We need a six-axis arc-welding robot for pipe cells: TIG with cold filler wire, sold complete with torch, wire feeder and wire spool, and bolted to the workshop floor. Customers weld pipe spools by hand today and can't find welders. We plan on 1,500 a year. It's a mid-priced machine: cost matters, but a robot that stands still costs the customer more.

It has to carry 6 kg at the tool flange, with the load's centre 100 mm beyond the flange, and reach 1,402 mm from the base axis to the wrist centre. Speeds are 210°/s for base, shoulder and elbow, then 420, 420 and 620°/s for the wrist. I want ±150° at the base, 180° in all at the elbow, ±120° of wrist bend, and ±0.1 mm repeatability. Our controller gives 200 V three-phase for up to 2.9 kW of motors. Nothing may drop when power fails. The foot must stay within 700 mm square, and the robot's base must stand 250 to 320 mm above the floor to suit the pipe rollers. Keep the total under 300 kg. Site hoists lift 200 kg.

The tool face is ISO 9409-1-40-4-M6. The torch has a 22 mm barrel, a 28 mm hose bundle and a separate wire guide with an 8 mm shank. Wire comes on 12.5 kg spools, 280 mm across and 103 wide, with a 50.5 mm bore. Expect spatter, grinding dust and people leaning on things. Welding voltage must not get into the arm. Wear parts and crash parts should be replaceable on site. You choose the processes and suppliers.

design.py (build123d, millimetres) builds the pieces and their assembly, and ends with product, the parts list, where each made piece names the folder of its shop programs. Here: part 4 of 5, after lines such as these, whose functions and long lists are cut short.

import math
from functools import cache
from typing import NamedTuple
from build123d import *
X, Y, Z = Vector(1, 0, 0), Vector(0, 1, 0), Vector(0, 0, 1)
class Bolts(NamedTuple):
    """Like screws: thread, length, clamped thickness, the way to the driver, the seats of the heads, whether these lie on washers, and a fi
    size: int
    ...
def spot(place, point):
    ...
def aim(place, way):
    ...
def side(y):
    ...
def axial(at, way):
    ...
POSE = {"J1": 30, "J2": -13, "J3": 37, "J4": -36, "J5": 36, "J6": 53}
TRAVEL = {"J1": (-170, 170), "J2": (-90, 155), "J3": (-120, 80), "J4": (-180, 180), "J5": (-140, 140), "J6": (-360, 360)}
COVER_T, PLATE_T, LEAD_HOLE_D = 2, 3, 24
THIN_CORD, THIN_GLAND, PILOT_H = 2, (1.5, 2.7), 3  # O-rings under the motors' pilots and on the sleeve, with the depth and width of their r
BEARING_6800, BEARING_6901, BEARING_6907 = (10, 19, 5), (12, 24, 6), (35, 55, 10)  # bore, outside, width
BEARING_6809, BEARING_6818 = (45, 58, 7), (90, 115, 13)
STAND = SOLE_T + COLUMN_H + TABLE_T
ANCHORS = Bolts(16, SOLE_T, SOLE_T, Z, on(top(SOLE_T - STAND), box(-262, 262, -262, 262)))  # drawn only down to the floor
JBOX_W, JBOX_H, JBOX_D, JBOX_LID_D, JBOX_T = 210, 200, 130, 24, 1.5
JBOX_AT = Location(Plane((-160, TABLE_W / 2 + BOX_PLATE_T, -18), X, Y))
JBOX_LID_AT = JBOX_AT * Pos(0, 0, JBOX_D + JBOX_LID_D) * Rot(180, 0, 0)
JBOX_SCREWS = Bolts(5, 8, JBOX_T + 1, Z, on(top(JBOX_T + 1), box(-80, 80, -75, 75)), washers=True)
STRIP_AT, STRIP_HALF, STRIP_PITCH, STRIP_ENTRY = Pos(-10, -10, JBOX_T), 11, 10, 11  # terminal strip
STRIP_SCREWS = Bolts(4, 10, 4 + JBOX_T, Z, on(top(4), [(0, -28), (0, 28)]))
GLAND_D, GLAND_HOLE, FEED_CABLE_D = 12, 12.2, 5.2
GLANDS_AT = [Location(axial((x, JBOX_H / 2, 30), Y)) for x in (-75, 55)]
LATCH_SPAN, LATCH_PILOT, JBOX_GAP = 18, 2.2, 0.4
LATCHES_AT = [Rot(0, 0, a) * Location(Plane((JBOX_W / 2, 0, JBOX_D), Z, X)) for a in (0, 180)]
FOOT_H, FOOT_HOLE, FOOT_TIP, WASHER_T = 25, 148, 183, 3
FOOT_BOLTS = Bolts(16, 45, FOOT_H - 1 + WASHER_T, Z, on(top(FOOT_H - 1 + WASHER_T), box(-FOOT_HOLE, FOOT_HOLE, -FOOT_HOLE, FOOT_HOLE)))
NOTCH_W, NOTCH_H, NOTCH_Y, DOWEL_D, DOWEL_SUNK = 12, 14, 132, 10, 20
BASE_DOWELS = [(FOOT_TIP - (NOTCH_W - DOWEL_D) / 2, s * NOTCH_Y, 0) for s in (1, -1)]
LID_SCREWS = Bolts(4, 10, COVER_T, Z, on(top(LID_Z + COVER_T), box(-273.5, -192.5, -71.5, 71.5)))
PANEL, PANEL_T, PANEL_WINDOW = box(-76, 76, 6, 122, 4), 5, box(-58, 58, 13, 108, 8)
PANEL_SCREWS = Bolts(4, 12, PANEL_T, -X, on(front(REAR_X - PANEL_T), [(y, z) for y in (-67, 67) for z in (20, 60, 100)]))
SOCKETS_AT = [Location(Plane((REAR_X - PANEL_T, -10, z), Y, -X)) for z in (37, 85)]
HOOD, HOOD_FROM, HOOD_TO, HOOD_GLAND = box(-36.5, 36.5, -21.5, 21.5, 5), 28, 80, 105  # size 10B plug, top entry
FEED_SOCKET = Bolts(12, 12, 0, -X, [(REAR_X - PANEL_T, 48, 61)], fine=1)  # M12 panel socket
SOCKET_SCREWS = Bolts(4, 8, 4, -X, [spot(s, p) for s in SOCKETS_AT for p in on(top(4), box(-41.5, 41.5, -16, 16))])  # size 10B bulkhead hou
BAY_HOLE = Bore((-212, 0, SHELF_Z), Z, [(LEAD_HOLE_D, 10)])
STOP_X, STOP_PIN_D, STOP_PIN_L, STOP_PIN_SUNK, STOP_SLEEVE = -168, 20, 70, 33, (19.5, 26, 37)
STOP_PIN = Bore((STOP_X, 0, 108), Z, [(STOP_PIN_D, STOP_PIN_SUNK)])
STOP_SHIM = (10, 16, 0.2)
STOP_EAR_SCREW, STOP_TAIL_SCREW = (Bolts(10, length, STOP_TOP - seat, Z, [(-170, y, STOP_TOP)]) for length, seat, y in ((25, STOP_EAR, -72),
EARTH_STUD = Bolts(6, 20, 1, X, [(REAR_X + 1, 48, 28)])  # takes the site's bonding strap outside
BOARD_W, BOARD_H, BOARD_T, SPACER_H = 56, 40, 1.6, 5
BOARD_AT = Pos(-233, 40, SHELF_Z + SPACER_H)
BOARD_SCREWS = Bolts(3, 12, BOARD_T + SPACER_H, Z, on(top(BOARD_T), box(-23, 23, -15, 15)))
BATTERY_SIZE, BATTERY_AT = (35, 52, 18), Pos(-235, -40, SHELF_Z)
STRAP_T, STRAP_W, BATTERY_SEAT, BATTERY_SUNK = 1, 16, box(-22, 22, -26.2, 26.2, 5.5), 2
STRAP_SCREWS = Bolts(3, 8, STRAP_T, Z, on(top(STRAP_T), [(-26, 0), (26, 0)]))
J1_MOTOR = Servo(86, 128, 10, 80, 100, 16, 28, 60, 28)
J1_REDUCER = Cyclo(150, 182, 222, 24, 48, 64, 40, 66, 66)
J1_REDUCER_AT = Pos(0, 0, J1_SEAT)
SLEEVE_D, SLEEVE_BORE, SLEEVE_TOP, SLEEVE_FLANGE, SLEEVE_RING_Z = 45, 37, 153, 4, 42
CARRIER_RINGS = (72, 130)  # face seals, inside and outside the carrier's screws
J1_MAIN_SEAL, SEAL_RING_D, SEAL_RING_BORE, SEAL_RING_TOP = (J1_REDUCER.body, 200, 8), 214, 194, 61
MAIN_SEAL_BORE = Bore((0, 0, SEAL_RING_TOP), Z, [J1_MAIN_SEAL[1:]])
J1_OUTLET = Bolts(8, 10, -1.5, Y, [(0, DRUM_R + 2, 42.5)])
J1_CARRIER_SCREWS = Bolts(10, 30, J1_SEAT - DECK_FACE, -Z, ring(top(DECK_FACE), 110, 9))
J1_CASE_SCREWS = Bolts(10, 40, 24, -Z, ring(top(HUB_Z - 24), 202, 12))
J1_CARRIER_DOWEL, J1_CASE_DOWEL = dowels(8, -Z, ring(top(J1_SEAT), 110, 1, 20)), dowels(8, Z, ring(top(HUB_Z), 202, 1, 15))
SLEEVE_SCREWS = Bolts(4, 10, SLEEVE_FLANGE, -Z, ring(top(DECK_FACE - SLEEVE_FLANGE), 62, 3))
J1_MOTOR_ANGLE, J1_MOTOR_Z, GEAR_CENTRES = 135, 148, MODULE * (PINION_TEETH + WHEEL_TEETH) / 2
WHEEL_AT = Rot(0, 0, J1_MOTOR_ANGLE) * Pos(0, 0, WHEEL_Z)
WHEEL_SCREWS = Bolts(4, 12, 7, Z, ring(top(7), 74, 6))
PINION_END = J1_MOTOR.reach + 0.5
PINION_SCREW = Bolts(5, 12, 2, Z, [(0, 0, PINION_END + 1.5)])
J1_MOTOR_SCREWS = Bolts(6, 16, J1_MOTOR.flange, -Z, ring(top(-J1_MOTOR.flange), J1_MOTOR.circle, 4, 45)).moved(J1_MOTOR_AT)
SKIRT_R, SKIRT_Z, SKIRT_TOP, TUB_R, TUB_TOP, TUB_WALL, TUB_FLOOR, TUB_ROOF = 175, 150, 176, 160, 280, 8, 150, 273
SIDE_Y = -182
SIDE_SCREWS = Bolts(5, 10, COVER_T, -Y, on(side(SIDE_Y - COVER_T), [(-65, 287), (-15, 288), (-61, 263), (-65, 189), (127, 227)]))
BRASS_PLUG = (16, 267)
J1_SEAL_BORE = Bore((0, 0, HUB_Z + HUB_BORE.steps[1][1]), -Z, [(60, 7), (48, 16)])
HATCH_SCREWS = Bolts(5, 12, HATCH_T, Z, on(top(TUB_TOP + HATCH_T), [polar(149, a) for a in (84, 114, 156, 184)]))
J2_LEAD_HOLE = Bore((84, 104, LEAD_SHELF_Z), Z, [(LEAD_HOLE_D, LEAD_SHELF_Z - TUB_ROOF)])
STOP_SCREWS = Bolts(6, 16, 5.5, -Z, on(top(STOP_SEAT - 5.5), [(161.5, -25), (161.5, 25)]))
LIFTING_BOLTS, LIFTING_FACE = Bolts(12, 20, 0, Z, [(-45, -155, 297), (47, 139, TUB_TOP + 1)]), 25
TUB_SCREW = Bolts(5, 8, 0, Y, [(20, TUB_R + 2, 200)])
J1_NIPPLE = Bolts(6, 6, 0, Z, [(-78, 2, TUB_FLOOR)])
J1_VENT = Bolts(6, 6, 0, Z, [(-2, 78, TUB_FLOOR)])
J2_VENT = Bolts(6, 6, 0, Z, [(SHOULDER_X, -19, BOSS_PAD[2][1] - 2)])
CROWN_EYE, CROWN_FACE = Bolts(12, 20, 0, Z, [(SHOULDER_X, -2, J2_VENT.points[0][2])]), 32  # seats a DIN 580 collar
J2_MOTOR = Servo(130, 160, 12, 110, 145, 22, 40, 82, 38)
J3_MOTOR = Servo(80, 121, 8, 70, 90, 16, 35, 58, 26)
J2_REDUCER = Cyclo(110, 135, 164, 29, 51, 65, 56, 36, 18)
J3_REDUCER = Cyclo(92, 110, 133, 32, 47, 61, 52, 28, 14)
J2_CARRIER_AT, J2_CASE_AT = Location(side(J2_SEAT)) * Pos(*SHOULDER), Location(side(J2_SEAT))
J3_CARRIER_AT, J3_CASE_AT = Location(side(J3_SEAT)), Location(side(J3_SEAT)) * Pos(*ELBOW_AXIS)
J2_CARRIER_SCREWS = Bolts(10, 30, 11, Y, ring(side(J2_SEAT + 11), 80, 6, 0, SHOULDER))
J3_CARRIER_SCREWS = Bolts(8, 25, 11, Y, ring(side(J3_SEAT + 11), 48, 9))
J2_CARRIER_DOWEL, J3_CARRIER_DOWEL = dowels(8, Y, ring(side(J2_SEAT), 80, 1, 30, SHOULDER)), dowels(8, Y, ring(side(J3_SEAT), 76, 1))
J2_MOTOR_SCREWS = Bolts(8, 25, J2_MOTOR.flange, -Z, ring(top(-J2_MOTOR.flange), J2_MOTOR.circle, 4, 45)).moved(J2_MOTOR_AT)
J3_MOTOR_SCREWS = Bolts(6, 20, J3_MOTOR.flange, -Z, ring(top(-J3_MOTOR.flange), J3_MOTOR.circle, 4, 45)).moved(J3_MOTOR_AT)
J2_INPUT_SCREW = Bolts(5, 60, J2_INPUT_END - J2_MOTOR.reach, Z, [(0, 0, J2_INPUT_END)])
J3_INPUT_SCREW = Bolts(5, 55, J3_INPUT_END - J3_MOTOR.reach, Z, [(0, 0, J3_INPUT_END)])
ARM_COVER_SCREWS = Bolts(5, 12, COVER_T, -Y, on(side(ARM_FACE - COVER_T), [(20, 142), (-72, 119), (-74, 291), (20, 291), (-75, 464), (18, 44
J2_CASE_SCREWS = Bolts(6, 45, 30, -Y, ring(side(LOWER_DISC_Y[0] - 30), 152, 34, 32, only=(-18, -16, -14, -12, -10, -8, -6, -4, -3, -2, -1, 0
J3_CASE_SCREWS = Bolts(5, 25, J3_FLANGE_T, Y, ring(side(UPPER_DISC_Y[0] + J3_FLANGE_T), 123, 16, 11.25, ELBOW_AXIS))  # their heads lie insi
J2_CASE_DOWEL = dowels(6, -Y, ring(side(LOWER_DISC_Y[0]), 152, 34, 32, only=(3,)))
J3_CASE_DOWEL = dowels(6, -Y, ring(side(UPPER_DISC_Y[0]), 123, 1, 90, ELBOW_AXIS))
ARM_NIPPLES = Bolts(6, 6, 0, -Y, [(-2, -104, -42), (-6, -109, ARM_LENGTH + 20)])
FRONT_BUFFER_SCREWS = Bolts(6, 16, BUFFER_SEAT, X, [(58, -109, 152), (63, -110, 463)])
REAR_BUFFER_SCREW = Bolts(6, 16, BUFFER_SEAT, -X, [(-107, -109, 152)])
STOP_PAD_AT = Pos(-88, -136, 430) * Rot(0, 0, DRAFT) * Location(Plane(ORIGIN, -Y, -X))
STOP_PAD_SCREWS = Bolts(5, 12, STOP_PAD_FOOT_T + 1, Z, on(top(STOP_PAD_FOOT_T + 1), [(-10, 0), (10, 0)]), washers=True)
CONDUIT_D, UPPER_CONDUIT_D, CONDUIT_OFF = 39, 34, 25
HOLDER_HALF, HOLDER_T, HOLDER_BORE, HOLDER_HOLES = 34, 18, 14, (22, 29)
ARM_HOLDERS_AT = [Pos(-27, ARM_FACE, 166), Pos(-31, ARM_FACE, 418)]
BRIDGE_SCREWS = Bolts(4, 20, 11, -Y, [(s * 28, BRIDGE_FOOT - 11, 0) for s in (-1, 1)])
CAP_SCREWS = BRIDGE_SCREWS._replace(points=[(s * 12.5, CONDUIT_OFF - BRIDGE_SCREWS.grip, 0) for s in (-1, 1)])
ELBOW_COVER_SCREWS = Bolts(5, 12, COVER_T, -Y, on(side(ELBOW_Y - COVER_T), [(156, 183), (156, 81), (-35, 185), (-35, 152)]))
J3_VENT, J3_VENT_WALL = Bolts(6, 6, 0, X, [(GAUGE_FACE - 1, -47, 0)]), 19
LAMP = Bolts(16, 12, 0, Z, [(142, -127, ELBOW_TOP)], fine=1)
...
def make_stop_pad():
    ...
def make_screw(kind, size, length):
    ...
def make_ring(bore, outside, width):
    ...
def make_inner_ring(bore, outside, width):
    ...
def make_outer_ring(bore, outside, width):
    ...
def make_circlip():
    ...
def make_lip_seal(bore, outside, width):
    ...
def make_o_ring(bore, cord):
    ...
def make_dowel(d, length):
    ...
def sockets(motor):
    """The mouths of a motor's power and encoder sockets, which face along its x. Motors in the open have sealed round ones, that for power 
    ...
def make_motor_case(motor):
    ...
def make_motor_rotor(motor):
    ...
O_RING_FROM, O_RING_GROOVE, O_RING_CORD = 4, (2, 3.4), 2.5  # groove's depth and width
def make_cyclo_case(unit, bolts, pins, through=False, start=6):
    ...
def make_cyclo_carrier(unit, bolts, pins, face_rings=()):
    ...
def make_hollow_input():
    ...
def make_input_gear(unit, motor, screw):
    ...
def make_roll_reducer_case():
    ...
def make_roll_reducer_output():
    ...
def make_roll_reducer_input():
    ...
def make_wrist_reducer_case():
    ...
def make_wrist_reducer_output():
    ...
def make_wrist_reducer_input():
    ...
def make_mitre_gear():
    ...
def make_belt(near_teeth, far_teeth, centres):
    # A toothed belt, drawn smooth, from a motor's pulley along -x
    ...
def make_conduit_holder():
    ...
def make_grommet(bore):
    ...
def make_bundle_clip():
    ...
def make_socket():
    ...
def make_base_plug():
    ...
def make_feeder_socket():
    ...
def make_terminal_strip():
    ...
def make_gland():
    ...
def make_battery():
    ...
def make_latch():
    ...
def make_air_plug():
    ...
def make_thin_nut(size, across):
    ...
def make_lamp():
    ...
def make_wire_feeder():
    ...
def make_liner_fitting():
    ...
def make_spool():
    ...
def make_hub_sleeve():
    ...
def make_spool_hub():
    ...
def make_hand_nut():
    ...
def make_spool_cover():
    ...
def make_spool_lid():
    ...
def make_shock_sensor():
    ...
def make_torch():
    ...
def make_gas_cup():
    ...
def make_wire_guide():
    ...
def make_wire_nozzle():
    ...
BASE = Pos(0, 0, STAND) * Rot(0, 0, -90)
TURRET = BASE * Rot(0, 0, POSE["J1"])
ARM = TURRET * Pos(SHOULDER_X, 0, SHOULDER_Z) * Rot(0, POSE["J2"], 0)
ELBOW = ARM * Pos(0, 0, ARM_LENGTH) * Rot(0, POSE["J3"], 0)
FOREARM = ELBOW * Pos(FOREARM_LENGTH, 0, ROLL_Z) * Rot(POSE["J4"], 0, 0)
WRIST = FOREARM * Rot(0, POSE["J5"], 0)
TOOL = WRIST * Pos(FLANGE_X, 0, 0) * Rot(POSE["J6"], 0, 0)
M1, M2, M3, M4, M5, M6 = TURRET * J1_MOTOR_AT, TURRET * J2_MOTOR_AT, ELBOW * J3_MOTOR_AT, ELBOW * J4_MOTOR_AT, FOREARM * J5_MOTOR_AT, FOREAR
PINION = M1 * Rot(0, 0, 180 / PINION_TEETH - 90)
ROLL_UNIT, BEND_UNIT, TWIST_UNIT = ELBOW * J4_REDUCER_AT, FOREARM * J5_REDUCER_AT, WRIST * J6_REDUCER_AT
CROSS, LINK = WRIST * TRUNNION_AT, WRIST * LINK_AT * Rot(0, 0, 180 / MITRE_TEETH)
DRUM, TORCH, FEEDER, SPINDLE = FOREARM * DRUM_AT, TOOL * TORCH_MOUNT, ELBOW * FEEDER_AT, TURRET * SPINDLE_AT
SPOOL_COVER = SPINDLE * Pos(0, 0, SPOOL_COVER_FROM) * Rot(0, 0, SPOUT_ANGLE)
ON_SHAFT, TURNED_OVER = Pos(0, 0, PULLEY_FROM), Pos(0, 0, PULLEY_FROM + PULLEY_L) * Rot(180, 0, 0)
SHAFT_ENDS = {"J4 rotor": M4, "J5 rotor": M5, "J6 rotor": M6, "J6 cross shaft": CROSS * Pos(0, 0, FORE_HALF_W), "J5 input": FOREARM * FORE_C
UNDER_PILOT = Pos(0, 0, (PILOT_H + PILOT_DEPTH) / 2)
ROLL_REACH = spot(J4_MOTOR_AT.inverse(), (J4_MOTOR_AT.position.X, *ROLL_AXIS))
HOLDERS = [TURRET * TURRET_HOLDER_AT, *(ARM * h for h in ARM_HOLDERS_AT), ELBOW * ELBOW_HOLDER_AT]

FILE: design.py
GROMMETS = [BASE * Pos(*BAY_HOLE.at), TURRET * Pos(*J2_LEAD_HOLE.at), ELBOW * Location(axial(J3_LEAD_HOLE.at, Y))]
CLIPS = [ELBOW * PLATE_CLIP_AT, ELBOW * POST_CLIP_AT]
LATCHES = [BASE * JBOX_AT * latch for latch in LATCHES_AT]
STRIP, GLANDS = BASE * JBOX_AT * STRIP_AT, [BASE * JBOX_AT * gland for gland in GLANDS_AT]
LINER_FITTING = FEEDER * Location(axial(*FEEDER_OUTLET.points, X))
AIR_PLUG = TURRET * Location(side(SIDE_Y - COVER_T)) * Pos(*BRASS_PLUG)

CAP, BUTTON, HEX, SET, WASHER, DOWEL = "ISO4762", "ISO7380", "ISO4017", "ISO4026", "ISO7089", "ISO2338"
# Each kind of screw, washer and dowel: its standard, then for each of its sets the body, the frame and the pattern
SCREWS = {
    "Foot bolt": (CAP, ("base", BASE, FOOT_BOLTS)),
    "Junction box screw": (CAP, ("base", BASE * JBOX_AT, JBOX_SCREWS)),
    "Terminal strip screw": (CAP, ("base", STRIP, STRIP_SCREWS)),
    "Latch screw": ("TAPPING", *(("base", latch, Bolts(2.9, 6.5, 2, Z, [(s * LATCH_SPAN / 2, 0, 2) for s in (1, -1)])) for latch in LATCHES)),
    "Battery lid screw": (CAP, ("base", BASE, LID_SCREWS)),
    "Connector plate screw": (CAP, ("base", BASE, PANEL_SCREWS)),
    "Socket screw": (CAP, ("base", BASE, SOCKET_SCREWS)),
    "Board screw": (CAP, ("base", BASE * BOARD_AT, BOARD_SCREWS)),
    "Strap screw": (CAP, ("base", BASE * BATTERY_AT, STRAP_SCREWS)),
    "Sleeve screw": (CAP, ("base", BASE, SLEEVE_SCREWS)),
    "J1 carrier screw": (CAP, ("base", BASE, J1_CARRIER_SCREWS)),
    "J1 case screw": (CAP, ("turret", TURRET, J1_CASE_SCREWS)),
    "Centre gear screw": (CAP, ("J1 input", TURRET * WHEEL_AT, WHEEL_SCREWS)),
    "Pinion screw": (CAP, ("J1 rotor", PINION, PINION_SCREW)),
    "J1 motor screw": (CAP, ("turret", TURRET, J1_MOTOR_SCREWS)),
    "Stop block screw": (CAP, ("turret", TURRET, STOP_SCREWS)),
    "Stop ear screw": (CAP, ("base", BASE, STOP_EAR_SCREW)),
    "Stop tail screw": (CAP, ("base", BASE, STOP_TAIL_SCREW)),
    "Turret cover screw": (CAP, ("turret", TURRET, HATCH_SCREWS)),
    "Side cover screw": (CAP, ("turret", TURRET, SIDE_SCREWS)),
    "J2 carrier screw": (CAP, ("turret", TURRET, J2_CARRIER_SCREWS)),
    "J2 motor screw": (CAP, ("turret", TURRET, J2_MOTOR_SCREWS)),
    "J2 input screw": (CAP, ("J2 rotor", M2, J2_INPUT_SCREW)),
    "J2 case screw": (CAP, ("lower arm", ARM, J2_CASE_SCREWS)),
    "J3 case screw": (CAP, ("lower arm", ARM, J3_CASE_SCREWS)),
    "Arm cover screw": (CAP, ("lower arm", ARM, ARM_COVER_SCREWS)),
    "Buffer screw": (CAP, ("lower arm", ARM, FRONT_BUFFER_SCREWS), ("lower arm", ARM, REAR_BUFFER_SCREW)),
    "Stop pad screw": (CAP, ("lower arm", ARM * STOP_PAD_AT, STOP_PAD_SCREWS)),
    "Harness clamp screw": (CAP, *(("lower arm", ARM * holder, bolts) for bolts in (BRIDGE_SCREWS, CAP_SCREWS) for holder in ARM_HOLDERS_AT)),
    "Holder screw": (CAP, *((body, holder, holder_screws(Pos(), HOLDER_HOLES[body != "lower arm"])) for body, holder in zip(("turret", "lower arm", "lower arm", "elbow"), HOLDERS))),
    "J3 carrier screw": (CAP, ("elbow", ELBOW, J3_CARRIER_SCREWS)),
    "J3 motor screw": (CAP, ("elbow", ELBOW, J3_MOTOR_SCREWS)),
    "J3 input screw": (CAP, ("J3 rotor", M3, J3_INPUT_SCREW)),
    "Elbow cover screw": (CAP, ("elbow", ELBOW, ELBOW_COVER_SCREWS)),
    "Bracket screw": (CAP, ("elbow", M4, BRACKET_SCREWS)),
    "J4 case screw": (CAP, ("elbow", ROLL_UNIT, J4_CASE_SCREWS)),
    "Roll pulley screw": (CAP, ("J4 input", ELBOW * ROLL_PULLEY_AT, ROLL_PULLEY_SCREWS)),
    "J4 output screw": (CAP, ("forearm", DRUM, J4_OUTPUT_SCREWS)),
    "Tube screw": (CAP, ("forearm", DRUM, TUBE_SCREWS)),
    "Drum plug screw": (CAP, *(("forearm", DRUM, plug) for plug in DRUM_PLUGS)),
    "Forearm screw": (CAP, ("forearm", FOREARM, ROOT_SCREWS)),
    "Forearm cover screw": (CAP, *(("forearm", FOREARM * cover, FORE_COVER_SCREWS) for cover in FORE_COVERS_AT)),
    "Wrist motor screw": (CAP, ("elbow", M4, WRIST_MOTOR_SCREWS), ("forearm", M5, WRIST_MOTOR_SCREWS), ("forearm", M6, WRIST_MOTOR_SCREWS)),
    "Motor plate screw": (CAP, ("forearm", M5, PLATE_SCREWS), ("forearm", M6, PLATE_SCREWS)),
    "Pulley screw": (BUTTON, *((body, place, PULLEY_SCREW) for body, place in SHAFT_ENDS.items())),
    "End washer": ("end washer", *((body, place, PULLEY_SCREW._replace(points=PULLEY_SCREW.mouths)) for body, place in SHAFT_ENDS.items()),
                   *((body, place, MITRE_SCREW._replace(points=MITRE_SCREW.mouths)) for body, place in (("J6 cross shaft", CROSS), ("J6 input", LINK)))),
    "Wrist case screw": (CAP, ("forearm", BEND_UNIT, J5_CASE_SCREWS)),
    "Wrist output screw": (CAP, ("wrist", WRIST * J5_REDUCER_AT, BEND_SCREWS), ("tool", TOOL * FLANGE_AT, OUTPUT_SCREWS)),
    "Trunnion screw": (CAP, ("wrist", CROSS, TRUNNION_SCREWS)),
    "Mitre screw": (BUTTON, ("J6 cross shaft", CROSS, MITRE_SCREW)),
    "Link screw": (CAP, ("J6 input", LINK, LINK_SCREW)),
    "End ring screw": (CAP, ("wrist", TWIST_UNIT, J6_CASE_SCREWS)),
    "Adapter screw": (CAP, ("tool", TOOL, TOOL_SCREWS)),
    "Saddle screw": (CAP, ("tool", TOOL, SADDLE_SCREWS)),
    "Sensor screw": (CAP, ("tool", TOOL, SENSOR_SCREWS)),
    "Stem screw": (SET, ("tool", TOOL * SENSOR_AT, STEM_SCREWS)),
    "Insulator screw": (CAP, ("tool", TORCH, INSULATOR_SCREWS)),
    "Clamp screw": (CAP, ("tool", TORCH, CLAMP_SCREWS)),
    "Pinch screw": (CAP, ("tool", TORCH, PINCH_SCREW)),
    "Guide screw": (SET, *(("tool", TORCH, screw) for screw in GUIDE_SCREWS)),
    "Stand screw": (CAP, ("elbow", ELBOW, STAND_SCREWS)),
    "Feeder plate screw": (CAP, ("elbow", FEEDER, FEEDER_PLATE_SCREWS)),
    "Pad screw": (CAP, ("elbow", FEEDER, PAD_SCREWS)),
    "Feeder screw": (CAP, ("elbow", FEEDER, FEEDER_SCREWS)),
    "Post pad screw": (CAP, ("elbow", ELBOW, POST_PAD_SCREWS)),
    "Post screw": (CAP, ("elbow", ELBOW * POST_AT, POST_SCREW)),
    "Post washer": (WASHER, ("elbow", ELBOW * POST_AT, POST_SCREW.seats)),
    "Sheet washer": (WASHER, ("base", BASE * JBOX_AT, JBOX_SCREWS.seats), ("elbow", M4, BRACKET_SCREWS.seats), ("lower arm", ARM * STOP_PAD_AT, STOP_PAD_SCREWS.seats)),
    "Motor plate washer": (WASHER, ("forearm", M5, PLATE_SCREWS.seats), ("forearm", M6, PLATE_SCREWS.seats)),
    "Spool foot washer": (WASHER, ("turret", TURRET, SPOOL_FOOT_SCREWS.seats), ("turret", TURRET, SPOOL_ARM_SCREWS.seats)),
    "Insulator washer": (WASHER, ("elbow", ELBOW, POST_PAD_SCREWS.seats), ("tool", TORCH, CLAMP_SCREWS.seats), ("tool", TORCH, INSULATOR_SCREWS.seats),
                         ("elbow", FEEDER, PAD_SCREWS.seats)),
    "Clip screw": (CAP, *(("elbow", clip, CLIP_SCREW) for clip in CLIPS)),
    "Spool foot screw": (CAP, ("turret", TURRET, SPOOL_FOOT_SCREWS)),
    "Spool arm screw": (CAP, ("turret", TURRET, SPOOL_ARM_SCREWS)),
    "Spindle screw": (CAP, ("turret", SPINDLE, SPINDLE_SCREW), ("turret", SPINDLE, SPOOL_SCREW)),
    "Earth screw": (CAP, ("base", BASE, BASE_EARTH), ("lower arm", ARM, ARM_EARTH), ("forearm", FOREARM, FOREARM_EARTH)),
    "Earth stud": (CAP, ("base", BASE, EARTH_STUD)),
    "Blanking bolt": (HEX, ("turret", TURRET, LIFTING_BOLTS)),
    "Crown plug": (SET, ("turret", TURRET, CROWN_EYE._replace(length=12))),
    "Tub screw": (CAP, ("turret", TURRET, TUB_SCREW)),
    "Outlet plug": (SET, ("base", BASE, J1_OUTLET)),
    "Vent plug": (SET, ("turret", TURRET, J1_VENT), ("turret", TURRET, J2_VENT), ("elbow", ELBOW, J3_VENT), *(("wrist", WRIST, plug) for plug in GEAR_PLUGS)),
    "Grease nipple": ("grease nipple", ("turret", TURRET, J1_NIPPLE), ("lower arm", ARM, ARM_NIPPLES)),
    "Short tie post": ("hexagon spacer 25", ("base", BASE, BASE_TIE), ("elbow", ELBOW, ELBOW_TIE), ("elbow", ELBOW, ROOF_TIE), ("turret", TURRET, J1_TIE), ("turret", TURRET, TURRET_TIE)),
    "Long tie post": ("hexagon spacer 50", ("forearm", FOREARM, FOREARM_TIE)),
    "Reducer dowel": (DOWEL, ("base", BASE, J1_CARRIER_DOWEL), ("turret", TURRET, J1_CASE_DOWEL), ("turret", TURRET, J2_CARRIER_DOWEL), ("elbow", ELBOW, J3_CARRIER_DOWEL)),
    "Arm dowel": (DOWEL, ("lower arm", ARM, J2_CASE_DOWEL), ("lower arm", ARM, J3_CASE_DOWEL), ("forearm", FOREARM, ROOT_DOWEL)),
    "Output dowel": (DOWEL, ("forearm", DRUM, J4_DOWEL), ("wrist", WRIST * J5_REDUCER_AT, BEND_DOWEL), ("tool", TOOL * FLANGE_AT, FLANGE_DOWEL)),
    "Torch dowel": (DOWEL, ("tool", TOOL, SADDLE_DOWELS), ("tool", TOOL, SENSOR_DOWELS), ("tool", TORCH, CLAMP_DOWELS), ("tool", TORCH, STEM_DOWELS)),
}
# What each set of dowels is pressed into
DOWEL_SEATS = {"Reducer dowel": "J1 reducer carrier, J1 reducer case, J2 reducer carrier, J3 reducer carrier", "Arm dowel": "J2 reducer case, J3 reducer case, Roll drum",
               "Output dowel": "Roll drum, Wrist body, Tool flange", "Torch dowel": "Torch adapter, Shock sensor, Torch clamp, Torch stem"}
PLATED = ("Spool foot screw", "Spool arm screw", "Earth screw", "Earth stud", "Blanking bolt")


def screws(name):
    kind, *sets = SCREWS[name]
    return [frame * Location(axial(p, bolts.way)) * make_screw(kind, bolts.size, bolts.length) for _, frame, bolts in sets for p in bolts.points]


def o_ring_at(unit):
    return Pos(0, 0, unit.flange_to + O_RING_FROM + O_RING_GROOVE[1] / 2)


def o_ring_bore(unit):
    return unit.body - 2 * O_RING_GROOVE[0]


def pilot_ring_bore(motor):
    return motor.pilot - 2 * THIN_CORD - 1

if __name__ == "__main__":
    wall, washer, spacer, socket, latch, clip = make_pedestal_wall(), make_ring(17, 30, WASHER_T), make_ring(3.2, 6, SPACER_H), make_socket(), make_latch(), make_bundle_clip()
    holder, bridge, cap, grommet = make_conduit_holder(), make_harness_bridge(), make_harness_cap(), make_grommet(8)
    wrist_motor, wrist_rotor, motor_plate, small_pulley = make_motor_case(WRIST_MOTOR), make_motor_rotor(WRIST_MOTOR), make_motor_plate(), make_small_pulley()
    unit_case, unit_output, unit_input = make_wrist_reducer_case(), make_wrist_reducer_output(), make_wrist_reducer_input()
    mitre, shim, buffer, fore_cover, dowel = make_mitre_gear(), make_ring(8, 12, SHIM_T), make_buffer(), make_forearm_cover(), make_dowel(DOWEL_D, 30)
    assembly = Compound(children=[
        BASE * make_pedestal_sole(),  # Pedestal sole-1
        *[BASE * Pos(p) * make_screw("ISO4017", ANCHORS.size, ANCHORS.length) for p in ANCHORS.points],  # Anchor bolt
        *[BASE * Rot(0, 0, a) * wall for a in range(0, 360, 90)],  # Pedestal wall
        BASE * make_pedestal_top(),  # Pedestal top-1
        BASE * make_box_plate(),  # Box plate-1
        BASE * JBOX_AT * make_junction_box(),  # Junction box-1
        *[BASE * JBOX_AT * Rot(0, 0, a) * make_box_lip() for a in (0, 180)],  # Box lip
        BASE * JBOX_LID_AT * make_junction_box_lid(),  # Junction box lid-1
        *[place * latch for place in LATCHES],  # Box latch
        STRIP * make_terminal_strip(),  # Terminal strip-1
        *[place * make_gland() for place in GLANDS],  # Cable gland
        *[place * Pos(0, 0, -JBOX_T - 5) * make_thin_nut(GLAND_D, 17) for place in GLANDS],  # Gland nut
        *[BASE * Pos(x, y, -DOWEL_SUNK) * dowel for x, y, _ in BASE_DOWELS],  # Base dowel
        BASE * make_base(),  # Base-1
        *[BASE * Pos(p - Z * WASHER_T) * washer for p in FOOT_BOLTS.points],  # Foot washer
        BASE * make_stop_carrier(),  # Stop carrier-1
        BASE * Pos(*STOP_PIN.at) * Pos(0, 0, -STOP_PIN_SUNK) * make_dowel(STOP_PIN_D, STOP_PIN_L),  # Stop pin-1
        BASE * Pos(*STOP_PIN.at) * make_ring(*STOP_SLEEVE),  # Stop sleeve-1
        BASE * Pos(STOP_EAR_SCREW.mouths[0]) * make_ring(*STOP_SHIM),  # Stop shim-1
        BASE * make_connector_plate(),  # Connector plate-1
        BASE * Location(axial(EARTH_STUD.mouths[0] - X * PANEL_T, -X)) * make_thin_nut(EARTH_STUD.size, 10),  # Earth nut-1
        *[BASE * place * socket for place in SOCKETS_AT],  # Base socket
        *[BASE * place * make_base_plug() for place in SOCKETS_AT],  # Base plug
        BASE * Location(axial(*FEED_SOCKET.points, -X)) * make_feeder_socket(),  # Feeder socket-1
        BASE * make_battery_lid(),  # Battery lid-1
        BASE * BOARD_AT * make_battery_board(),  # Battery board-1
        *[BASE * BOARD_AT * Pos(p) * spacer for p in BOARD_SCREWS.mouths],  # Board spacer
        BASE * BATTERY_AT * Pos(0, 0, -BATTERY_SUNK) * make_battery(),  # Encoder battery-1
        BASE * BATTERY_AT * make_battery_strap(),  # Battery strap-1
        BASE * make_cable_sleeve(),  # Cable sleeve-1
        BASE * J1_REDUCER_AT * make_cyclo_carrier(J1_REDUCER, J1_CARRIER_SCREWS.within(J1_REDUCER_AT), J1_CARRIER_DOWEL.within(J1_REDUCER_AT), CARRIER_RINGS),  # J1 reducer carrier-1
        BASE * J1_REDUCER_AT * Pos(0, 0, O_RING_GROOVE[0] / 2) * make_o_ring(CARRIER_RINGS[0], O_RING_CORD),  # Carrier O-ring-1
        BASE * J1_REDUCER_AT * Pos(0, 0, O_RING_GROOVE[0] / 2) * make_o_ring(CARRIER_RINGS[1], O_RING_CORD),  # Outer carrier O-ring-1
        BASE * Pos(0, 0, SLEEVE_RING_Z) * make_o_ring(SLEEVE_GROOVE[0], THIN_CORD),  # Sleeve O-ring-1
        BASE * Pos(*MAIN_SEAL_BORE.at) * Rot(180, 0, 0) * make_lip_seal(*J1_MAIN_SEAL),  # J1 main lip seal-1

        TURRET * make_turret(),  # Turret-1
        TURRET * J1_REDUCER_AT * make_cyclo_case(J1_REDUCER, J1_CASE_SCREWS, J1_CASE_DOWEL.within(J1_REDUCER_AT), through=True, start=4),  # J1 reducer case-1
        TURRET * J1_REDUCER_AT * Rot(0, 0, J1_MOTOR_ANGLE) * make_hollow_input(),  # J1 reducer input-1
        TURRET * J1_REDUCER_AT * o_ring_at(J1_REDUCER) * make_o_ring(o_ring_bore(J1_REDUCER), O_RING_CORD),  # J1 O-ring-1
        TURRET * Pos(*J1_SEAL_BORE.at) * Pos(0, 0, 7) * Rot(180, 0, 0) * make_lip_seal(SLEEVE_D, 60, 7),  # J1 lip seal-1
        TURRET * WHEEL_AT * make_centre_gear(),  # Centre gear-1
        M1 * make_motor_case(J1_MOTOR),  # J1 motor-1
        M1 * UNDER_PILOT * make_o_ring(pilot_ring_bore(J1_MOTOR), THIN_CORD),  # J1 pilot O-ring-1
        PINION * make_motor_rotor(J1_MOTOR),  # J1 motor rotor-1
        PINION * make_pinion(),  # Pinion-1
        PINION * Pos(0, 0, PINION_END) * make_ring(5.3, 20, 1.5),  # Pinion washer-1
        TURRET * make_stop_block(),  # Stop block-1
        TURRET * Pos(0, 0, TUB_TOP) * make_turret_cover(),  # Turret cover-1
        TURRET * make_side_cover(),  # Side cover-1
        AIR_PLUG * make_air_plug(),  # Blanking plug-1
        AIR_PLUG * Pos(0, 0, -COVER_T - 5) * make_thin_nut(10, 16),  # Plug nut-1
        *[place * holder for place in (HOLDERS[0], HOLDERS[3])],  # Conduit holder
        *[place * grommet for place in GROMMETS],  # Grommet

        M2 * make_motor_case(J2_MOTOR),  # J2 motor-1
        M2 * UNDER_PILOT * make_o_ring(pilot_ring_bore(J2_MOTOR), THIN_CORD),  # J2 pilot O-ring-1
        M2 * make_motor_rotor(J2_MOTOR),  # J2 motor rotor-1
        M2 * make_input_gear(J2_REDUCER, J2_MOTOR, J2_INPUT_SCREW),  # J2 reducer input-1
        TURRET * J2_CARRIER_AT * make_cyclo_carrier(J2_REDUCER, J2_CARRIER_SCREWS.within(J2_CARRIER_AT), J2_CARRIER_DOWEL.within(J2_CARRIER_AT)),  # J2 reducer carrier-1
        ARM * J2_CASE_AT * make_cyclo_case(J2_REDUCER, J2_CASE_SCREWS.within(J2_CASE_AT), J2_CASE_DOWEL.within(J2_CASE_AT)),  # J2 reducer case-1
        ARM * J2_CASE_AT * o_ring_at(J2_REDUCER) * make_o_ring(o_ring_bore(J2_REDUCER), O_RING_CORD),  # J2 O-ring-1
        TURRET * J2_CARRIER_AT * Pos(0, 0, 25) * Rot(180, 0, 0) * make_lip_seal(J2_REDUCER.body, 160, 12),  # J2 lip seal-1
        ARM * make_lower_arm(),  # Lower arm-1
        ARM * make_arm_cover(),  # Arm cover-1
        *[ARM * Location(axial(p, bolts.way)) * buffer for bolts in (FRONT_BUFFER_SCREWS, REAR_BUFFER_SCREW) for p in bolts.mouths],  # Buffer
        ARM * STOP_PAD_AT * make_stop_pad(),  # Stop pad-1
        *[ARM * place * bridge for place in ARM_HOLDERS_AT],  # Harness bridge
        *[ARM * place * cap for place in ARM_HOLDERS_AT],  # Harness cap

        M3 * make_motor_case(J3_MOTOR),  # J3 motor-1
        M3 * UNDER_PILOT * make_o_ring(pilot_ring_bore(J3_MOTOR), THIN_CORD),  # J3 pilot O-ring-1
        M3 * make_motor_rotor(J3_MOTOR),  # J3 motor rotor-1
        M3 * make_input_gear(J3_REDUCER, J3_MOTOR, J3_INPUT_SCREW),  # J3 reducer input-1
        ELBOW * J3_CARRIER_AT * make_cyclo_carrier(J3_REDUCER, J3_CARRIER_SCREWS.within(J3_CARRIER_AT), J3_CARRIER_DOWEL.within(J3_CARRIER_AT)),  # J3 reducer carrier-1
        ARM * J3_CASE_AT * make_cyclo_case(J3_REDUCER, J3_CASE_SCREWS.within(J3_CASE_AT), J3_CASE_DOWEL.within(J3_CASE_AT), through=True),  # J3 reducer case-1
        ARM * J3_CASE_AT * o_ring_at(J3_REDUCER) * make_o_ring(o_ring_bore(J3_REDUCER), O_RING_CORD),  # J3 O-ring-1
        ELBOW * J3_CARRIER_AT * Pos(0, 0, 25) * Rot(180, 0, 0) * make_lip_seal(J3_REDUCER.body, 130, 12),  # J3 lip seal-1
        ELBOW * make_elbow_housing(),  # Elbow housing-1
        ELBOW * make_elbow_cover(),  # Elbow cover-1
        ELBOW * Pos(*LAMP.points[0]) * make_lamp(),  # Servo lamp-1

        *[place * wrist_motor for place in (M4, M5, M6)],  # Wrist motor
        *[place * wrist_rotor for place in (M4, M5, M6)],  # Wrist motor rotor
        M4 * make_motor_bracket(),  # Motor bracket-1
        M4 * ON_SHAFT * make_roll_motor_pulley(),  # Roll motor pulley-1
        ELBOW * ROLL_PULLEY_AT * make_roll_pulley(),  # Roll pulley-1
        ELBOW * ROLL_PULLEY_AT * Pos(0, 0, ROLL_JOURNAL) * make_inner_ring(*BEARING_6809),  # Pulley bearing inner-1
        ELBOW * ROLL_PULLEY_AT * Pos(0, 0, ROLL_JOURNAL) * make_outer_ring(*BEARING_6809),  # Pulley bearing outer-1
        M4 * Rot(0, 0, math.degrees(math.atan2(-ROLL_REACH.Y, -ROLL_REACH.X))) * make_belt(ROLL_MOTOR_TEETH, ROLL_TEETH, ROLL_REACH.length),  # J4 belt-1
        ROLL_UNIT * make_roll_reducer_case(),  # J4 reducer case-1
        ROLL_UNIT * make_roll_reducer_input(),  # J4 reducer input-1
        DRUM * make_roll_reducer_output(),  # J4 reducer output-1
        ROLL_UNIT * Pos(0, 0, -BEARING_6818[2]) * make_inner_ring(*BEARING_6818),  # Roll bearing inner-1
        DRUM * Pos(0, 0, -BEARING_6818[2]) * make_outer_ring(*BEARING_6818),  # Roll bearing outer-1
        DRUM * make_roll_drum(),  # Roll drum-1
        DRUM * make_cable_tube(),  # Cable tube-1

        FOREARM * make_forearm(),  # Forearm-1
        *[FOREARM * place * fore_cover for place in FORE_COVERS_AT],  # Forearm cover
        *[place * motor_plate for place in (M5, M6)],  # Motor plate
        *[place * ON_SHAFT * small_pulley for place in (M5, M6)],  # Small pulley
        SHAFT_ENDS["J6 cross shaft"] * TURNED_OVER * make_twist_pulley(),  # Twist pulley-1
        SHAFT_ENDS["J5 input"] * TURNED_OVER * make_bend_pulley(),  # Bend pulley-1
        M5 * make_belt(SMALL_TEETH, BEND_TEETH, -J5_MOTOR_AT.position.X),  # J5 belt-1
        M6 * make_belt(SMALL_TEETH, SMALL_TEETH, -J6_MOTOR_AT.position.X),  # J6 belt-1
        *[place * unit_case for place in (BEND_UNIT, TWIST_UNIT)],  # Wrist reducer case
        *[place * unit_input for place in (BEND_UNIT, TWIST_UNIT * Rot(0, 0, 180 / MITRE_TEETH))],  # Wrist reducer input
        *[place * unit_output for place in (WRIST * J5_REDUCER_AT, TOOL * FLANGE_AT)],  # Wrist reducer output
        WRIST * make_wrist_body(),  # Wrist body-1
        CROSS * make_trunnion(),  # Trunnion-1
        CROSS * Pos(0, 0, TRUNNION_RING_Z) * make_o_ring(TRUNNION_GROOVE[0], THIN_CORD),  # Trunnion O-ring-1
        CROSS * Pos(0, 0, CROSS_SEAL_FROM + CROSS_SEAL[2]) * Rot(180, 0, 0) * make_lip_seal(*CROSS_SEAL),  # Cross lip seal-1
        CROSS * Pos(0, 0, BEARING_FROM) * make_inner_ring(*BEARING_6907),  # Bend bearing inner-1
        CROSS * Pos(0, 0, BEARING_FROM) * make_outer_ring(*BEARING_6907),  # Bend bearing outer-1
        CROSS * Pos(0, 0, CLIP_GROOVE[1]) * make_circlip(),  # Circlip-1
        CROSS * make_cross_shaft(),  # Cross shaft-1
        *[CROSS * Pos(0, 0, z) * make_inner_ring(*BEARING_6800) for z in CROSS_BEARINGS],  # Cross bearing inner
        *[CROSS * Pos(0, 0, z) * make_outer_ring(*BEARING_6800) for z in CROSS_BEARINGS],  # Cross bearing outer
        LINK * make_link_shaft(),  # Link shaft-1
        LINK * Pos(0, 0, GEAR_SEAT[1]) * make_inner_ring(*BEARING_6901),  # Link bearing inner-1
        LINK * Pos(0, 0, GEAR_SEAT[1]) * make_outer_ring(*BEARING_6901),  # Link bearing outer-1
        *[place * mitre for place in (CROSS, LINK)],  # Mitre gear
        *[place * make_key() for place in (CROSS * GEAR_KEY, LINK * GEAR_KEY, CROSS * PULLEY_KEY)],  # Key
        *[place * Pos(0, 0, MITRE_BACK) * shim for place in (CROSS, LINK)],  # Shim
        WRIST * LINK_AT * make_end_ring(),  # End ring-1
        WRIST * LINK_AT * Pos(0, 0, FLANGE_SEAL_TO) * Rot(180, 0, 0) * make_lip_seal(*FLANGE_SEAL),  # J6 lip seal-1
        TOOL * FLANGE_AT * make_tool_flange(),  # Tool flange-1

        TOOL * Location(axial(TOOL_PIN, X)) * Pos(0, 0, -5) * make_dowel(6, 16),  # Tool dowel-1
        TOOL * make_torch_adapter(),  # Torch adapter-1
        TOOL * make_sensor_saddle(),  # Sensor saddle-1
        TOOL * SENSOR_AT * make_shock_sensor(),  # Shock sensor-1
        TOOL * SENSOR_AT * make_torch_stem(),  # Torch stem-1
        TORCH * make_torch_insulator(),  # Torch insulator-1
        TORCH * make_torch_clamp(),  # Torch clamp-1
        TORCH * make_torch(),  # TIG torch-1
        TORCH * make_gas_cup(),  # Gas cup-1
        TORCH * make_guide_clamp(),  # Guide clamp-1
        TORCH * make_wire_guide(),  # Wire guide-1
        TORCH * make_wire_nozzle(),  # Wire nozzle-1

        ELBOW * make_feeder_stand(),  # Feeder stand-1
        FEEDER * make_feeder_plate(),  # Feeder plate-1
        FEEDER * make_feeder_insulator(),  # Feeder insulator-1
        FEEDER * make_wire_feeder(),  # Wire feeder-1
        LINER_FITTING * make_liner_fitting(),  # Liner fitting-1
        ELBOW * make_post_pad(),  # Post pad-1
        ELBOW * POST_AT * make_cable_post(),  # Cable post-1
        *[place * clip for place in CLIPS],  # Bundle clip
        TURRET * make_spool_foot(),  # Spool foot-1
        TURRET * make_spool_arm(),  # Spool arm-1
        SPINDLE * make_spool_spindle(),  # Spool spindle-1
        SPINDLE * make_hub_sleeve(),  # Hub sleeve-1
        SPOOL_COVER * make_spool_cover(),  # Spool cover-1
        SPINDLE * make_spool_hub(),  # Spool hub-1
        SPINDLE * Pos(0, 0, HUB_SLEEVE_TO) * make_ring(13, 37, SPOOL_SCREW.grip),  # Spool retainer-1
        SPINDLE * Pos(0, 0, SPOOL_FROM) * make_spool(),  # Wire spool-1
        SPINDLE * make_hand_nut(),  # Hand nut-1
        SPINDLE * Pos(0, 0, SPOOL_COVER_TO) * Rot(180, 0, 0) * make_spool_lid(),  # Spool lid-1

        *screws("Foot bolt"),  # Foot bolt
        *screws("Junction box screw"),  # Junction box screw
        *screws("Terminal strip screw"),  # Terminal strip screw
        *screws("Latch screw"),  # Latch screw
        *screws("Battery lid screw"),  # Battery lid screw
        *screws("Connector plate screw"),  # Connector plate screw
        *screws("Socket screw"),  # Socket screw
        *screws("Board screw"),  # Board screw
        *screws("Strap screw"),  # Strap screw
        *screws("Sleeve screw"),  # Sleeve screw
        *screws("J1 carrier screw"),  # J1 carrier screw
        *screws("J1 case screw"),  # J1 case screw
        *screws("Centre gear screw"),  # Centre gear screw
        *screws("Pinion screw"),  # Pinion screw
        *screws("J1 motor screw"),  # J1 motor screw
        *screws("Stop block screw"),  # Stop block screw
        *screws("Stop ear screw"),  # Stop ear screw
        *screws("Stop tail screw"),  # Stop tail screw
        *screws("Turret cover screw"),  # Turret cover screw
        *screws("Side cover screw"),  # Side cover screw
        *screws("J2 carrier screw"),  # J2 carrier screw
        *screws("J2 motor screw"),  # J2 motor screw
        *screws("J2 input screw"),  # J2 input screw
        *screws("J2 case screw"),  # J2 case screw
        *screws("J3 case screw"),  # J3 case screw
        *screws("Arm cover screw"),  # Arm cover screw
        *screws("Buffer screw"),  # Buffer screw
        *screws("Stop pad screw"),  # Stop pad screw
        *screws("Harness clamp screw"),  # Harness clamp screw
        *screws("Holder screw"),  # Holder screw
        *screws("J3 carrier screw"),  # J3 carrier screw
        *screws("J3 motor screw"),  # J3 motor screw
        *screws("J3 input screw"),  # J3 input screw
        *screws("Elbow cover screw"),  # Elbow cover screw
        *screws("Bracket screw"),  # Bracket screw
        *screws("J4 case screw"),  # J4 case screw
        *screws("Roll pulley screw"),  # Roll pulley screw
        *screws("J4 output screw"),  # J4 output screw
        *screws("Tube screw"),  # Tube screw
        *screws("Drum plug screw"),  # Drum plug screw
        *screws("Forearm screw"),  # Forearm screw
        *screws("Forearm cover screw"),  # Forearm cover screw
        *screws("Wrist motor screw"),  # Wrist motor screw
        *screws("Motor plate screw"),  # Motor plate screw
        *screws("Pulley screw"),  # Pulley screw
        *screws("Wrist case screw"),  # Wrist case screw
        *screws("Wrist output screw"),  # Wrist output screw
        *screws("Trunnion screw"),  # Trunnion screw
        *screws("Mitre screw"),  # Mitre screw
        *screws("Link screw"),  # Link screw
        *screws("End ring screw"),  # End ring screw
        *screws("Adapter screw"),  # Adapter screw
        *screws("Saddle screw"),  # Saddle screw
        *screws("Sensor screw"),  # Sensor screw
        *screws("Stem screw"),  # Stem screw
        *screws("Insulator screw"),  # Insulator screw
        *screws("Clamp screw"),  # Clamp screw
        *screws("Pinch screw"),  # Pinch screw
        *screws("Guide screw"),  # Guide screw
        *screws("Stand screw"),  # Stand screw
        *screws("Feeder plate screw"),  # Feeder plate screw
        *screws("Pad screw"),  # Pad screw
        *screws("Feeder screw"),  # Feeder screw
        *screws("Post pad screw"),  # Post pad screw
        *screws("Post screw"),  # Post screw
        *screws("Post washer"),  # Post washer
        *screws("Sheet washer"),  # Sheet washer
        *screws("Motor plate washer"),  # Motor plate washer
        *screws("Insulator washer"),  # Insulator washer
        *screws("Clip screw"),  # Clip screw
        *screws("Spool foot screw"),  # Spool foot screw
        *screws("Spool arm screw"),  # Spool arm screw
        *screws("Spindle screw"),  # Spindle screw
        *screws("Earth screw"),  # Earth screw
        *screws("Vent plug"),  # Vent plug
        *screws("Grease nipple"),  # Grease nipple
        *screws("Short tie post"),  # Short tie post
        *screws("Long tie post"),  # Long tie post
        *screws("End washer"),  # End washer
        *screws("Spool foot washer"),  # Spool foot washer
        *screws("Earth stud"),  # Earth stud
        *screws("Blanking bolt"),  # Blanking bolt
        *screws("Crown plug"),  # Crown plug
        *screws("Tub screw"),  # Tub screw
        *screws("Outlet plug"),  # Outlet plug
        *screws("Reducer dowel"),  # Reducer dowel
        *screws("Arm dowel"),  # Arm dowel
        *screws("Output dowel"),  # Output dowel
        *screws("Torch dowel"),  # Torch dowel
    ])

    def made(material, finish, *names):
        return {name: {"folder": name.lower().replace(" ", "_"), "material": material, "finish": finish} for name in names}

    def bought(name, finish, grams, material="steel", **more):
        return {"bought": name, "finish": finish, "material": material, "grams": grams, **more}

    def threads(bolts, depth=None):
        return [{"male": False, "d": bolts.size, "pitch": bolts.pitch, "from": p, "to": p - bolts.way * (depth or bolts.thread_depth)} for p in bolts.mouths]

    def stud(d, pitch, start, end, male=True, at=(0, 0)):
        return [{"male": male, "d": d, "pitch": pitch, "from": [*at, start], "to": [*at, end]}]

    def screw_piece(name, kind, bolts):
        if kind == WASHER:
            return {"bought": f"{kind} M{bolts.size}"}
        if kind == DOWEL:
            return {"bought": f"{kind} {bolts.size}x{bolts.length}"}
        if kind == "end washer":
            return bought("large washer {} x {} x {}".format(*END_WASHER), "zinc steel", 0.7)
        if kind.startswith(("ISO", "TAP")):
            return {"bought": f"{kind} {'M' * kind.startswith('ISO')}{bolts.size}x{bolts.length}", "finish": "zinc steel" if name in PLATED else "blackened steel"}
        return {"bought": f"{kind}, M{bolts.size} stud", "finish": "zinc steel", "material": "steel", "threads": stud(bolts.size, bolts.pitch, 0, -bolts.length)}

    def screw_names(name, k):
        counts = [len(bolts.points) for _, _, bolts in SCREWS[name][1:]]
        return [f"{name}-{n + 1}" for n in range(sum(counts[:k]), sum(counts[:k + 1]))]

    def copies(names):
        return [name if name[0] == "@" or name.rpartition("-")[2].isdigit() else name + "-1" for name in names.split(", ")]

    def body(name, names):
        return {name: copies(names) + [copy for screw, (_, *sets) in SCREWS.items() for k, s in enumerate(sets) if s[0] == name for copy in screw_names(screw, k)]}

    def put(names, frame=None, way=Z, travel=60):
        return {"put": copies(names), **({"from": aim(frame, way), "travel": travel} if frame else {})}

    def drive(name, k=0, travel=None, path=None):
        _, frame, bolts = SCREWS[name][k + 1]
        way = {"path": [aim(frame, move) for move in path]} if path else {"from": aim(frame, bolts.way), "travel": travel or bolts.length + 30}
        return {"put": screw_names(name, k), **way}

    def end_screw(k):
        return drive("End washer", k), drive("Pulley screw", k)

    def in_place(name, how):
        return {"put": copies(name), "in_place": how}

    def group(name, *steps):
        return {"group": name, "steps": list(steps)}

    def hinge(name, on_body, moves, frame, way=Z):
        reach = {"range": [end - POSE[name] for end in TRAVEL[name]]} if name in TRAVEL else {}
        return {"name": name, "type": "hinge", "on": on_body, "moves": moves, "at": frame.position, "axis": aim(frame, way), **reach}

    def couple(follows, driver, between, **more):
        return {"follows": follows, "drive": driver, "between": copies(between), **more}

    def servo(name, motor, watts, amps, torque, top_rpm, grams, **more):
        title = f"AC servo motor 200 V {watts} W {amps} A {torque} N m at 3000 rpm, {top_rpm} rpm at most, with 24 V brake and absolute encoder, {motor.square} mm flange"
        end = stud(5, 0.8, motor.reach, motor.reach - 14, male=False) if motor.shaft > 8 else threads(END_THREAD)
        return {name: bought(title, "black paint", 0.75 * grams, "aluminium", **more), name + " rotor": bought(title, "steel", 0.25 * grams, threads=end)}

    def bearing(name, title, grams=None):
        return {f"{name} {part}": bought(title, "steel", grams * share) if grams else {"bought": title} for part, share in (("inner", 0.35), ("outer", 0.65))}

    ANCHOR_BOLTS = [f"Anchor bolt-{n + 1}" for n in range(len(ANCHORS.points))]
    CREAM, BLUE, BEIGE = "#eeebd6 paint", "#3d8fd6 paint", "#c4b8a6 paint"
    # Reducers and motors are sold to the robot maker with his own pilots and drilling, and are named by the nearest catalogue size
    RV50 = "hollow cycloidal reducer, RV-50C class, 32.54:1, with main bearings"
    RV42, RV25 = (f"cycloidal reducer, RV-{size}N class, 126:1, with main bearings" for size in (42, 25))
    HOLLOW_UNIT, FLAT_UNIT = (f"strain wave reducer, {kind}, 50:1, with crossed roller bearing" for kind in ("hollow unit size 20", "flat unit size 20"))
    REEL = "wire reel unit for S300 spools: 50 mm hub with drive pin and adjustable friction brake, on a steel sleeve, in a clear 336 mm cover"

    # The controller stands in a cabinet of its own and reaches the two sockets of the base. It fuses every rail; its stop circuit cuts the drives and lets the brakes fall.
    #   200 V three-phase from its six servo amplifiers, power socket: J1 4.7 A on AWG18, J2 8 A on AWG16, J3 3.1 A on AWG20, J4 to J6 0.9 A on AWG22, each with its earth
    #   24 V 3 A from its six brake outputs and its lamp output, power socket: brakes 0.3 to 0.8 A and lamp 0.02 A on AWG24
    #   24 V from its wire-feed output and its stop input, through the junction box and the M12 socket: feeder motor 1.7 A and shock sensor contact 0.01 A
    #   5 V 1 A from its encoder inputs, signal socket: 0.1 A and one serial line an encoder, each a screened pair
    #   3.6 V from the fused battery through the battery board: 0.04 mA an encoder, a third screened pair
    #   Frame ground, signal socket: every screen's drain wire has a pin of its own at both ends
    #   Earth, on the power socket's leading PE contact: through one splice to each motor, the connector plate, the base, the lower arm and the forearm
    # Inside the arm there are only fine-stranded single wires and 1.8 mm pairs with served screens and thin fluoropolymer walls, greased where they twist
    # Through J1 the harness has no sleeve: each wire rises 230 mm on its own and is twisted 740 degrees a metre, where the thickest bears 1000
    MOTORS = {1: ("J1 motor-1", M1, J1_MOTOR, 18, 4.7, 0.5), 2: ("J2 motor-1", M2, J2_MOTOR, 16, 8, 0.8), 3: ("J3 motor-1", M3, J3_MOTOR, 20, 3.1, 0.4),
              **{n + 3: (f"Wrist motor-{n}", frame, WRIST_MOTOR, 22, 0.9, 0.3) for n, frame in enumerate((M4, M5, M6), 1)}}

    def end(copy, by, frame, at, out, row=None, **more):
        return {"on": copy, "by": by, "at": spot(frame, at), "out": aim(frame, out), **({"row": aim(frame, row)} if row else {}), **more}

    def hold(frame, at, along, **by):
        return {**by, "at": spot(frame, at), "along": aim(frame, Vector(along).normalized())}

    def via(frame, *points):
        return [spot(frame, p) for p in points]

    def covered(cover, *way):
        return {"via": list(way), "cover": cover}

    def motor_ends(*axes, **more):
        ends = {}
        for n in axes:
            copy, frame, motor, *_ = MOTORS[n]
            for name, plug, mouth in zip(("power", "encoder"), MOTOR_PLUGS.get(n, ("Micro-Fit 2x3", "Micro-Fit 2x5")), sockets(motor)):
                ends[f"J{n} {name}"] = end(copy, plug, frame, mouth, X, Z if n in (2, 3) else Y, keyed="axis tag and lead length", **PLUGGED.get(n, {}), **more)
        return ends

    def inline_ends(s, other):
        """One side of the plug pairs in the elbow, where the wrist's harness parts from the arm's."""
        return {f"wrist {name}": {"by": plug, "body": "elbow", "at": spot(ELBOW, at), "out": aim(ELBOW, Y * s), "row": aim(ELBOW, X), "mates": f"{other}.wrist {name}"}
                for name, plug, at in (("power", "Micro-Fit 2x7", (12, -92, 152)), ("encoder", "Micro-Fit 2x9", (16, -92, 134)))}

    def motor_wires(n, start, to):
        """Phases, earth and brake of a motor; start and to are each a plug and the pins before its first."""
        _, _, _, gauge, amps, brake = MOTORS[n]
        power = [(f"J{n} U", gauge, "red", amps), (f"J{n} V", gauge, "white", amps), (f"J{n} W", gauge, "black", amps), ("PE", gauge, "green-yellow", 0),
                 (f"J{n} brake +24V", 24, "yellow", brake), (f"J{n} brake 0V", 24, "blue", brake)]
        return [[net, "earth.1" if (net, start[0]) == ("PE", "power") else f"{start[0]}.{start[1] + pin}", f"{to[0]}.{to[1] + pin}", f"AWG{size} PTFE {colour}", load]
                for pin, (net, size, colour, load) in enumerate(power, 1)]

    def encoder_pairs(n, starts, to):
        """Supply, data and battery of an encoder: three screened pairs, each with its drain wire."""
        pairs = ((f"J{n} +5V", f"J{n} 0V", 0.1), (f"J{n} SD+", f"J{n} SD-", 0.02), (f"BAT{n}", "GND", 0.001))
        return [{"kind": "2x0.08 screened twisted pair, torsion robot cable", "d": 1.8, "from": start, "to": to[0],
                 "cores": [[net, str(first + pin), str(to[1] + 3 * k + pin), colour, load] for pin, (net, colour, load) in enumerate(((plus, "red", amps), (minus, "black", amps), ("FG", "grey", 0)), 1)]}
                for k, ((plus, minus, amps), (start, first)) in enumerate(zip(pairs, starts))]

    def arm_side(n, name, pins):
        """Where a motor's leads leave the arm's harness."""
        return (f"J{n} {name}", 0) if n < 5 else (f"wrist {name}", pins * (n - 5))

    def tails(*axes):
        runs = [[TAILS[n][0], length, f"J{n} {name}"] for n in axes for name, length in zip(("power", "encoder"), TAILS[n][1:])]
        return [covered("sleeve", *run) if run[0] in ("J2 fork", "J3 fork") else run for run in runs]

    def box_lead(name, n, s, far_end, length, *way):
        """A cable from one side of the junction box's terminals out through a gland."""
        return {"name": name, "after": "Terminal strip screw-1",
                "ends": {"strip": end("Terminal strip-1", "ferrule", STRIP, (s * STRIP_HALF, 0, STRIP_ENTRY), X * s, Y, pitch=STRIP_PITCH, fitted_in_place=True), "far": far_end},
                "holds": {"gland": hold(GLANDS[n - 1], (0, 0, 6), Z, by=f"Cable gland-{n}")},
                "runs": [["strip", 150, *via(STRIP, (s * 58, 25, 18)), "gland", length, *via(BASE, *way), "far"]],
                "cables": [{"kind": "4x0.34 robot cable", "d": FEED_CABLE_D, "from": "strip", "to": "far", "cores": FEEDER_CORES}]}

    def controller_cable(name, n, d, amps, length, y, reach):
        """A ready-made cable from a plug on the base down to the floor, where it goes on to the cabinet."""
        return {"name": name,
                "ends": {"plug": end(f"Base socket-{n}", "heavy-duty", BASE * SOCKETS_AT[n - 1], (0, 0, HOOD_GLAND), Z, X, drawn=f"Base plug-{n}", keyed="coding pins"),
                         "far": {"by": "open", "at": spot(BASE, (reach - 170, y, d / 2 + 1 - STAND)), "out": aim(BASE, X)}},
                "runs": [["plug", length, *via(BASE, (reach, y / 2, -110)), "far"]],
                "cables": [{"kind": "screened robot cable", "d": d, "from": "plug", "to": "far", "amps": amps}]}

    FEEDER_CORES = [["feed motor +", "1", "1", "brown", 1.7], ["feed motor -", "2", "2", "white", 1.7], ["sensor +24V", "3", "3", "blue", 0.01], ["sensor contact", "4", "4", "black", 0.01]]
    TAILS = {1: ("J1 fork", 55, 52), 2: ("J2 fork", 70, 105), 3: ("J3 fork", 65, 95), 4: ("J4 fork", 60, 65), 5: ("J5 fork", 85, 85), 6: ("forearm tie", 45, 45)}
    MOTOR_PLUGS = {1: ("Mini-Fit 2x3", "Micro-Fit 2x5"), 2: ("M17 6", "M12 12"), 3: ("M17 6", "M12 12")}  # J2 and J3 stand in the open: their plugs are sealed and screwed on, and grip the sleeve
    SHOULDER_LOOP, ELBOW_LOOP = [(134, -157, 331), (156, -157, 401), (146, -157, 465), (114, -157, 535)], [(-30, -157, 461), (-14, -155, 530), (25, -148, 595)]
    PLUGGED = {2: {"exit": aim(TURRET, -X)}, 5: {"after": "@J5 motor"}, 6: {"after": "@J6 motor"}}  # J5 and J6 through the window opposite the motor
    # Wherever it is clamped, the harness is wrapped with rubber tape to 1 mm over the bore; the split holders of side box and elbow are closed on it with their covers held off
    HOLDER_NAMES = ["Conduit holder-1", "Harness cap-1", "Harness cap-2", "Conduit holder-2"]
    GROMMET_NAMES = [f"Grommet-{n}" for n in (1, 2, 3)]
    CONTACTS = {"PE": (29, 0, -8), **{str(k + 1): (7.5 * (k // 6 - 3), 4.5 * (k % 6 - 2.5), -8) for k in range(42)}}
    harnesses = [
        {"name": "Arm", "after": "Servo lamp-1",
         "ends": {**{name: end(f"Base socket-{n}", "solder", BASE * place, (0, 0, -8), -Z, X, amps=10, pins={pin: spot(BASE * place, p) for pin, p in CONTACTS.items()})
                     for n, (name, place) in enumerate(zip(("power", "signal"), SOCKETS_AT), 1)},
                  **motor_ends(1, 4), **motor_ends(2, 3, fitted_in_place=True), **inline_ends(-1, "Wrist"),
                  "earth": {"by": "splice", "at": spot(BASE, (-245, 32, 30)), "along": aim(BASE, X)},
                  "plate earth": end("Earth stud-1", "ring M6", BASE, *EARTH_STUD.mouths, Z, X),
                  "feed in": end("Feeder socket-1", "lead", BASE, FEED_SOCKET.mouths[0] + X * FEED_SOCKET.length, X, Z),
                  "base earth": end("Earth screw-1", "ring M5", BASE, *BASE_EARTH.mouths, X, Z),
                  "arm earth": end("Earth screw-2", "ring M5", ARM, *ARM_EARTH.mouths, -Z, -Y),
                  "backup": {"board": "Battery board-1", "ref": "J3"},
                  "lamp": end("Servo lamp-1", "solder", ELBOW, Vector(*LAMP.points[0]) - Z * LAMP.length, -Z, X),
                  "feeder": end("Wire feeder-1", "M12 4", FEEDER, FEEDER_PLUG, -X, Y)},
         "holds": {"base tie": hold(BASE, (-190, 0, 21), X, tie="Short tie post-1"),
                   "turret tie": hold(TURRET, (-10, -35, 262), Y, tie="Short tie post-5"),
                   **{f"holder {n}": hold(place, (0, CONDUIT_OFF, 0), Z, by=name) for n, (name, place) in enumerate(zip(HOLDER_NAMES, HOLDERS), 1)},
                   **{f"grommet {n}": hold(place, (0, 0, -3.5), Z, by=name) for n, (name, place) in enumerate(zip(GROMMET_NAMES, GROMMETS), 1)},
                   "J1 tie": hold(TURRET, (-109, -48, 258), (-1, 4, 0), tie="Short tie post-4"),
                   "elbow fork": hold(ELBOW, (-24, -70, 173), Y, tie="Short tie post-3"),
                   "J1 fork": hold(TURRET, (-112, -20, 258), Y, body="turret"),
                   "J2 fork": hold(TURRET, (88, 112, 312), (1, 2, 4), body="turret"),
                   "J3 fork": hold(ELBOW, (-16, 52, 152), (0.3, 1, -1), body="elbow"),
                   "J4 fork": hold(ELBOW, (14, -24, 176), X, body="elbow")},
         "runs": [["power", 160, "base tie"], ["signal", 172, "base tie"], ["feed in", 170, "base tie"], ["earth", 70, "base tie"], ["plate earth", 75, "earth"],
                  covered("sleeve", "backup", 100, *via(BASE, (-230, 40, 152), (-216, 10, 146)), "grommet 1"), covered("sleeve", "grommet 1", 115, *via(BASE, (-218, 0, 50)), "base tie"),
                  ["base earth", 55, *via(BASE, (-228, 0, 134)), "grommet 1"], ["arm earth", 228, *via(ARM, (-47, -122, 350), (-42, -140, 290), (-36, -153, 230)), "holder 2"],
                  ["base tie", 440, *via(BASE, (-100, 0, 17), (-45, 0, 15), (-5, 0, 32), (0, 0, 80)), *via(TURRET, (0, 0, 150), (-2, 0, 234)), "turret tie"],
                  covered("ties", "turret tie", 165, *via(TURRET, (-35, -88, 260), (-85, -85, 258)), "J1 tie", 28, "J1 fork"),
                  covered("sleeve", "turret tie", 285, *via(TURRET, (16, -74, 260), (42, -44, 258), (52, 20, 250), (76, 84, 246)), "grommet 2", 35, "J2 fork"),
                  covered("ties", "turret tie", 230, *via(TURRET, (0, -95, 240), (40, -142, 214), (80, -157, 228)), "holder 1"),
                  covered("sleeve", "holder 1", 356, *via(TURRET, *SHOULDER_LOOP), "holder 2"),
                  covered("sleeve", "holder 2", 255, "holder 3"),
                  covered("sleeve", "holder 3", 306, *via(ARM, *ELBOW_LOOP), "holder 4"),
                  ["holder 4", 140, *via(ELBOW, (85, -146, 155), (125, -142, 172)), "lamp"],
                  ["holder 4", 115, *via(ELBOW, (48, -138, 156)), "wrist power"], ["holder 4", 105, *via(ELBOW, (46, -142, 146)), "wrist encoder"],
                  covered("ties", "holder 4", 182, *via(ELBOW, (62, -140, 140), (40, -136, 168), (-10, -112, 172)), "elbow fork"),
                  ["elbow fork", 72, "grommet 3"], covered("sleeve", "grommet 3", 59, "J3 fork"),
                  covered("sleeve", "grommet 3", 275, *via(ELBOW, (-45, 50, 192), (-130, 60, 225), (-162, 60, 268)), "feeder"),
                  ["elbow fork", 65, "J4 fork"], *tails(1, 2, 3, 4)],
         "wires": [*(wire for n in MOTORS for wire in motor_wires(n, ("power", 6 * n - 6), arm_side(n, "power", 6))),
                   ["lamp +24V", "power.37", "lamp.1", "AWG24 PTFE brown", 0.02], ["lamp 0V", "power.38", "lamp.2", "AWG24 PTFE blue", 0.02],
                   *([net, f"feed in.{a}", f"feeder.{b}", f"AWG22 PTFE {colour}", amps] for net, a, b, colour, amps in FEEDER_CORES),
                   *(["PE", "earth.1", pin, f"AWG{size} PTFE green-yellow", 0]
                     for pin, size in (("power.PE", 14), ("plate earth.1", 14), ("base earth.1", 16), ("arm earth.1", 20), ("wrist power.13", 20)))],
         "cables": [pair for n in MOTORS for pair in encoder_pairs(n, (("signal", 6 * n - 6), ("signal", 6 * n - 3), ("backup", 4 * n - 4)), arm_side(n, "encoder", 9))]},
